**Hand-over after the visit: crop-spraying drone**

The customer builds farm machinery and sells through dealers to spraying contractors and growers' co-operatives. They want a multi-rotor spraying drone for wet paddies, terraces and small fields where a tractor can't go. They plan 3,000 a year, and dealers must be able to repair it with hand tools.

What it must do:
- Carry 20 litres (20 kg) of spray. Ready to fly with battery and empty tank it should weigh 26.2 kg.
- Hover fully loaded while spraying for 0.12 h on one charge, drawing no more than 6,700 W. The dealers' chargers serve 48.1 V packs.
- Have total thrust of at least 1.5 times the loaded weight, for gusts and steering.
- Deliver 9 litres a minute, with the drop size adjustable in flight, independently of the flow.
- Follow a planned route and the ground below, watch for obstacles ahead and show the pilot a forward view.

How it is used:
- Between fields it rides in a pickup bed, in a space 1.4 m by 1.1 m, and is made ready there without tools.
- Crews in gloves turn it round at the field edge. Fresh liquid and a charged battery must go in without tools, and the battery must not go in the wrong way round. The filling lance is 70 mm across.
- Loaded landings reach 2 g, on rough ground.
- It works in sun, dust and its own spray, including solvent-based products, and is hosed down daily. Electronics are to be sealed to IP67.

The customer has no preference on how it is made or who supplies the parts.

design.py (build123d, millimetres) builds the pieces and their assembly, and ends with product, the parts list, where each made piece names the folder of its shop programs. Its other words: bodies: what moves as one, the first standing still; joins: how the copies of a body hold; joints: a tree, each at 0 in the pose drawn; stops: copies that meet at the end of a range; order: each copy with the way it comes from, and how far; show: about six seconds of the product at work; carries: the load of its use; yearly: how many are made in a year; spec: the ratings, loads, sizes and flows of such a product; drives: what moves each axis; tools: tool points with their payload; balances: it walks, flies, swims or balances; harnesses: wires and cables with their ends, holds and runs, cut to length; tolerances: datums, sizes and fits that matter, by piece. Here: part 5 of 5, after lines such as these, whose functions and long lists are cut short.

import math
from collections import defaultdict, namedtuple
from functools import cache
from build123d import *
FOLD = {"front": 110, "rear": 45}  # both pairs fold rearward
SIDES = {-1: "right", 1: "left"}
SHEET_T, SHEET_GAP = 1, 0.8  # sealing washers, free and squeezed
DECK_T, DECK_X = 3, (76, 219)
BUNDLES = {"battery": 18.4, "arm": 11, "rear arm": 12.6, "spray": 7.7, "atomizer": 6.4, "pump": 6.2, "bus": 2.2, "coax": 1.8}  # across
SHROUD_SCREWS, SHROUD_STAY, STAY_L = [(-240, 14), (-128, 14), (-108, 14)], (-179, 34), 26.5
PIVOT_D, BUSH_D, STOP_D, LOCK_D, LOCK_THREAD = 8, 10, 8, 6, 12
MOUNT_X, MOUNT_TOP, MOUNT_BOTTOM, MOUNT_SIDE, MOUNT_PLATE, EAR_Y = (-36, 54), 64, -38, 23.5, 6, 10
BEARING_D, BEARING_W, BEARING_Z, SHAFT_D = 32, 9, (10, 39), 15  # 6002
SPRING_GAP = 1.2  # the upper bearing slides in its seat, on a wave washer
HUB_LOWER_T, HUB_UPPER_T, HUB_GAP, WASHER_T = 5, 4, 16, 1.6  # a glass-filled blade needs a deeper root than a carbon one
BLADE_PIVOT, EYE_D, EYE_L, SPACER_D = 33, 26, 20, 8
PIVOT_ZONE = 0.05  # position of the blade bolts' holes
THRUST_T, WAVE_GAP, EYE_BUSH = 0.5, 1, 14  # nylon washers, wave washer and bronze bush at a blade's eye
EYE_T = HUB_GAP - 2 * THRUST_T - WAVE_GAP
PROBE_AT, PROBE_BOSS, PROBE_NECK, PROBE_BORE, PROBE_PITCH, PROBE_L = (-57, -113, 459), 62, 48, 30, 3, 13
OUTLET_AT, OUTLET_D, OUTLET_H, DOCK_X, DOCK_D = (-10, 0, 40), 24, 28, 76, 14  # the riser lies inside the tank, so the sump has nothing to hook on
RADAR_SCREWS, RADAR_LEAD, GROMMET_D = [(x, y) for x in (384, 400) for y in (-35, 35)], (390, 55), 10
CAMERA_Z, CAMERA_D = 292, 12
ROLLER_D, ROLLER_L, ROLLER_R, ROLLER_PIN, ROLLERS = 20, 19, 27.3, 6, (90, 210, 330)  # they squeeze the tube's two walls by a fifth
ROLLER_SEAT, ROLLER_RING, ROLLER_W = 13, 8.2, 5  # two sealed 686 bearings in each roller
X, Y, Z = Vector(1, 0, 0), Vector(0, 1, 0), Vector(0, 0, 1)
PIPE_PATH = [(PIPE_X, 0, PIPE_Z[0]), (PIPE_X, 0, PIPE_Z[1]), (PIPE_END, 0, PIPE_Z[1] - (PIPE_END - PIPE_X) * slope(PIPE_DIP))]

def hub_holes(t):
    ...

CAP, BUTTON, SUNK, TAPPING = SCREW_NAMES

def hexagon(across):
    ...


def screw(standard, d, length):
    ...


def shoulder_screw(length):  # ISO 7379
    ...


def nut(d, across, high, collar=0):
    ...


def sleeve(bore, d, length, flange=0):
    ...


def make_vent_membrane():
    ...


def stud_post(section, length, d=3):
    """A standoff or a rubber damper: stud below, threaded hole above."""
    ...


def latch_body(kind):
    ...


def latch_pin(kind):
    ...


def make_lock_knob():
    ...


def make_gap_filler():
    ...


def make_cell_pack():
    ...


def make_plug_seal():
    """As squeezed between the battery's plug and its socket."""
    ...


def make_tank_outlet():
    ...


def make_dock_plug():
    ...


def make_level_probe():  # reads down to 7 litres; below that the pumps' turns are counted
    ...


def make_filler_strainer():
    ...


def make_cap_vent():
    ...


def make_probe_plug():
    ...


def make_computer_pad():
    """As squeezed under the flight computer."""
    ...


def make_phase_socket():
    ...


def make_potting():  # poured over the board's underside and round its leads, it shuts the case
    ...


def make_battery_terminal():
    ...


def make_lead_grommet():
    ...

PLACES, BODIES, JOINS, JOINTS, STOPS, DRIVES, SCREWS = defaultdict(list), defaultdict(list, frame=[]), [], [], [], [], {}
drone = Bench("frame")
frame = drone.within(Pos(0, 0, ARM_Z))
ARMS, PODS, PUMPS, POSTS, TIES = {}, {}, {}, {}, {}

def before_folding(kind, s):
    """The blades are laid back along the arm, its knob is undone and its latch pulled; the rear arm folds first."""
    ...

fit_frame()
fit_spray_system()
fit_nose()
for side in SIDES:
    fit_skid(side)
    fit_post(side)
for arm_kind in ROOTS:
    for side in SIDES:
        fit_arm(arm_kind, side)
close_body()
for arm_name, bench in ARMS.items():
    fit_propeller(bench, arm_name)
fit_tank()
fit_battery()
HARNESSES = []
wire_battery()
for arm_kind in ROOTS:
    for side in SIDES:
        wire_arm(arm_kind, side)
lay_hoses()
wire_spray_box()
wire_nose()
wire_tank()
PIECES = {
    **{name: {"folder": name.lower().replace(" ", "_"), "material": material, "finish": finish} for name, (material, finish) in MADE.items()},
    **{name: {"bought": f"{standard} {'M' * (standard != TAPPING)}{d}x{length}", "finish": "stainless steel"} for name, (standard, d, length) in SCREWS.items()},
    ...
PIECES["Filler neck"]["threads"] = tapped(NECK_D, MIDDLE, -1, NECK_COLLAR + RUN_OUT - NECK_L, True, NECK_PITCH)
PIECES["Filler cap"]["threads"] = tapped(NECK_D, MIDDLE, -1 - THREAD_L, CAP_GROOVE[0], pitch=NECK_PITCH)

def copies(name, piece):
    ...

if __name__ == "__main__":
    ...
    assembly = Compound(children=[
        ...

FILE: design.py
        *copies("Blade bolt", shoulder_screw(HUB_GAP + HUB_UPPER_T)),  # Blade bolt
        *copies("Jam nut", nut(6, 10, 5.2)),  # Jam nut
        *copies("Tank outlet", make_tank_outlet()),  # Tank outlet
        *copies("Dock plug", make_dock_plug()),  # Dock plug
        *copies("Probe plug", make_probe_plug()),  # Probe plug
        *copies("Probe neck", sleeve(PROBE_BORE, PROBE_NECK, -PROBE_L)),  # Probe neck
        *copies("Level probe", make_level_probe()),  # Level probe
        *copies("Filler strainer", make_filler_strainer()),  # Filler strainer
        *copies("Cap vent", make_cap_vent()),  # Cap vent
        *copies("Cell pack", make_cell_pack()),  # Cell pack
        *copies("Plug seal", make_plug_seal()),  # Plug seal
        *copies("Tank latch body", latch_body("Tank latch")),  # Tank latch body
        *copies("Tank latch pin", latch_pin("Tank latch")),  # Tank latch pin
        *copies("Lock knob", make_lock_knob()),  # Lock knob
        *copies("Shroud stay", stud_post(hexagon(7), STAY_L, 4)),  # Shroud stay
        *copies("Bearing spring", sleeve(27, BEARING_D - 0.4, SPRING_GAP)),  # Bearing spring
        *copies("Blade bush", sleeve(PIVOT_D + 0.02, EYE_BUSH + 0.04, EYE_T)),  # Blade bush
        *copies("Roller outer ring", sleeve(ROLLER_RING + 0.1, ROLLER_SEAT, ROLLER_W)),  # Roller outer ring
        *copies("Roller inner ring", sleeve(ROLLER_PIN, ROLLER_RING, ROLLER_W)),  # Roller inner ring
        *copies("Radar grommet", sleeve(BUNDLES["bus"], GROMMET_D + 0.6, DECK_T, GROMMET_D + 4)),  # Radar grommet
        *copies("Lead grommet", make_lead_grommet()),  # Lead grommet
        *copies("Lens washer", sleeve(CAMERA_D, 24, SHEET_T)),  # Lens washer
        *copies("Phase socket", make_phase_socket()),  # Phase socket
        *copies("Potting", make_potting()),  # Potting
        *copies("Battery terminal", make_battery_terminal()),  # Battery terminal
        *copies("Gap filler", make_gap_filler()),  # Gap filler
        *copies("Computer pad", make_computer_pad()),  # Computer pad
        *copies("Vent membrane", make_vent_membrane()),  # Vent membrane
        *copies("Probe gasket", sleeve(PROBE_BORE + 6, PROBE_NECK - 1, SHEET_T)),  # Probe gasket
        *copies("Button screw M3x10", screw(BUTTON, 3, 10)),  # Button screw M3x10
        *copies("Button screw M3x20", screw(BUTTON, 3, 20)),  # Button screw M3x20
        *copies("Button screw M3x5", screw(BUTTON, 3, 5)),  # Button screw M3x5
        *copies("Button screw M3x6", screw(BUTTON, 3, 6)),  # Button screw M3x6
        *copies("Button screw M3x8", screw(BUTTON, 3, 8)),  # Button screw M3x8
        *copies("Button screw M4x10", screw(BUTTON, 4, 10)),  # Button screw M4x10
        *copies("Button screw M4x12", screw(BUTTON, 4, 12)),  # Button screw M4x12
        *copies("Button screw M4x8", screw(BUTTON, 4, 8)),  # Button screw M4x8
        *copies("Button screw M5x10", screw(BUTTON, 5, 10)),  # Button screw M5x10
        *copies("Button screw M5x40", screw(BUTTON, 5, 40)),  # Button screw M5x40
        *copies("Button screw M6x12", screw(BUTTON, 6, 12)),  # Button screw M6x12
        *copies("Cap screw M4x16", screw(CAP, 4, 16)),  # Cap screw M4x16
        *copies("Cap screw M4x35", screw(CAP, 4, 35)),  # Cap screw M4x35
        *copies("Cap screw M4x40", screw(CAP, 4, 40)),  # Cap screw M4x40
        *copies("Cap screw M4x45", screw(CAP, 4, 45)),  # Cap screw M4x45
        *copies("Cap screw M5x12", screw(CAP, 5, 12)),  # Cap screw M5x12
        *copies("Cap screw M5x14", screw(CAP, 5, 14)),  # Cap screw M5x14
        *copies("Cap screw M5x20", screw(CAP, 5, 20)),  # Cap screw M5x20
        *copies("Cap screw M6x20", screw(CAP, 6, 20)),  # Cap screw M6x20
        *copies("Countersunk screw M4x12", screw(SUNK, 4, 12)),  # Countersunk screw M4x12
        *copies("Countersunk screw M4x8", screw(SUNK, 4, 8)),  # Countersunk screw M4x8
        *copies("Countersunk screw M5x16", screw(SUNK, 5, 16)),  # Countersunk screw M5x16
        *copies("Tapping screw 2.9x9.5", screw(TAPPING, 2.9, 9.5)),  # Tapping screw 2.9x9.5
    ])

ROTORS = [f"{name} rotor" for name in ARMS]
SPRAYING = {f"{side} {part}": turns * 360 for side in SIDES.values() for part, turns in (("pump", 4), ("atomizer", 12))}
FOLDED = {joint: value for s in SIDES for joint, value in before_folding("front", s).items()}


def folding(word, turns=0):
    return {joint: value + 360 * turns for joint, value in FOLDED.items() if word in joint}


def hub_tolerances(t):
    """Both plates sit on one jig by their pilot bores, so that the blade bolts enter any pair."""
    pilot, *_, left, right = hub_holes(t)
    return {"general": "ISO 2768-mK", "datums": [[BLADE_PIVOT * 2 / 3, 0, 0], [pilot.d / 2, 0, t / 2]],
            "features": [{"at": [*hole.at[:2], t / 2], "d": hole.d, "position": PIVOT_ZONE, **({"size": "H7"} if hole.kind == "ream" else {})} for hole in (left, right)]}


product = {
    "name": "Crop-spraying quadcopter, 20 litres",
    "yearly": 3000,
    "pieces": PIECES,
    "bodies": BODIES,
    "joins": JOINS,
    "joints": sorted(JOINTS, key=lambda joint: (joint["on"] != "frame", "blade" in joint["name"])),
    "stops": STOPS,
    "drives": DRIVES,
    "tools": [{"on": "Tank-1", "at": [22, 0, 310], "payload_kg": 20}],
    "balances": True,
    "harnesses": HARNESSES,
    "tolerances": {"Lower hub plate": hub_tolerances(HUB_LOWER_T), "Upper hub plate": hub_tolerances(HUB_UPPER_T)},
    "order": drone.steps,
    "carries": [{"on": ["Tank-1"], "newtons": 200}],
    "show": [{"light": True, "seconds": 0.3},
             {"move": dict.fromkeys(ROTORS, 540), "seconds": 0.8},
             {"move": {**dict.fromkeys(ROTORS, 3240), **SPRAYING}, "seconds": 3, "steady": True},
             {"move": folding("rotor", 11), "seconds": 0.8},
             {"move": {**folding("blade"), **folding("lock"), **folding("latch")}, "seconds": 0.7},
             {"move": folding("fold"), "seconds": 0.6},
             {"move": {f"front {side} fold": FOLD["front"] for side in SIDES.values()}, "seconds": 0.8}],
    "spec": {"grams": 26200, "volts": 48.1, "watts": 6700, "run_hours": 0.12,  # power in loaded hover while spraying
             "loads": [{"on": arm.mount, "newtons": 228, "way": [0, 0, 1], "at": arm.point(0, 0, MOUNT_TOP)} for arm in (ARMS["front right"], ARMS["rear right"])],  # peak lift
             "flows": [{"of": "water", "bar": 0.5, "in": drone.point(Vector(OUTLET_AT) + Z * (OUTLET_H / 2)), "out": pod.point(Vector(PIPE_PATH[-1]) - X * 2), "bore": 4} for pod in PODS.values()]},
}
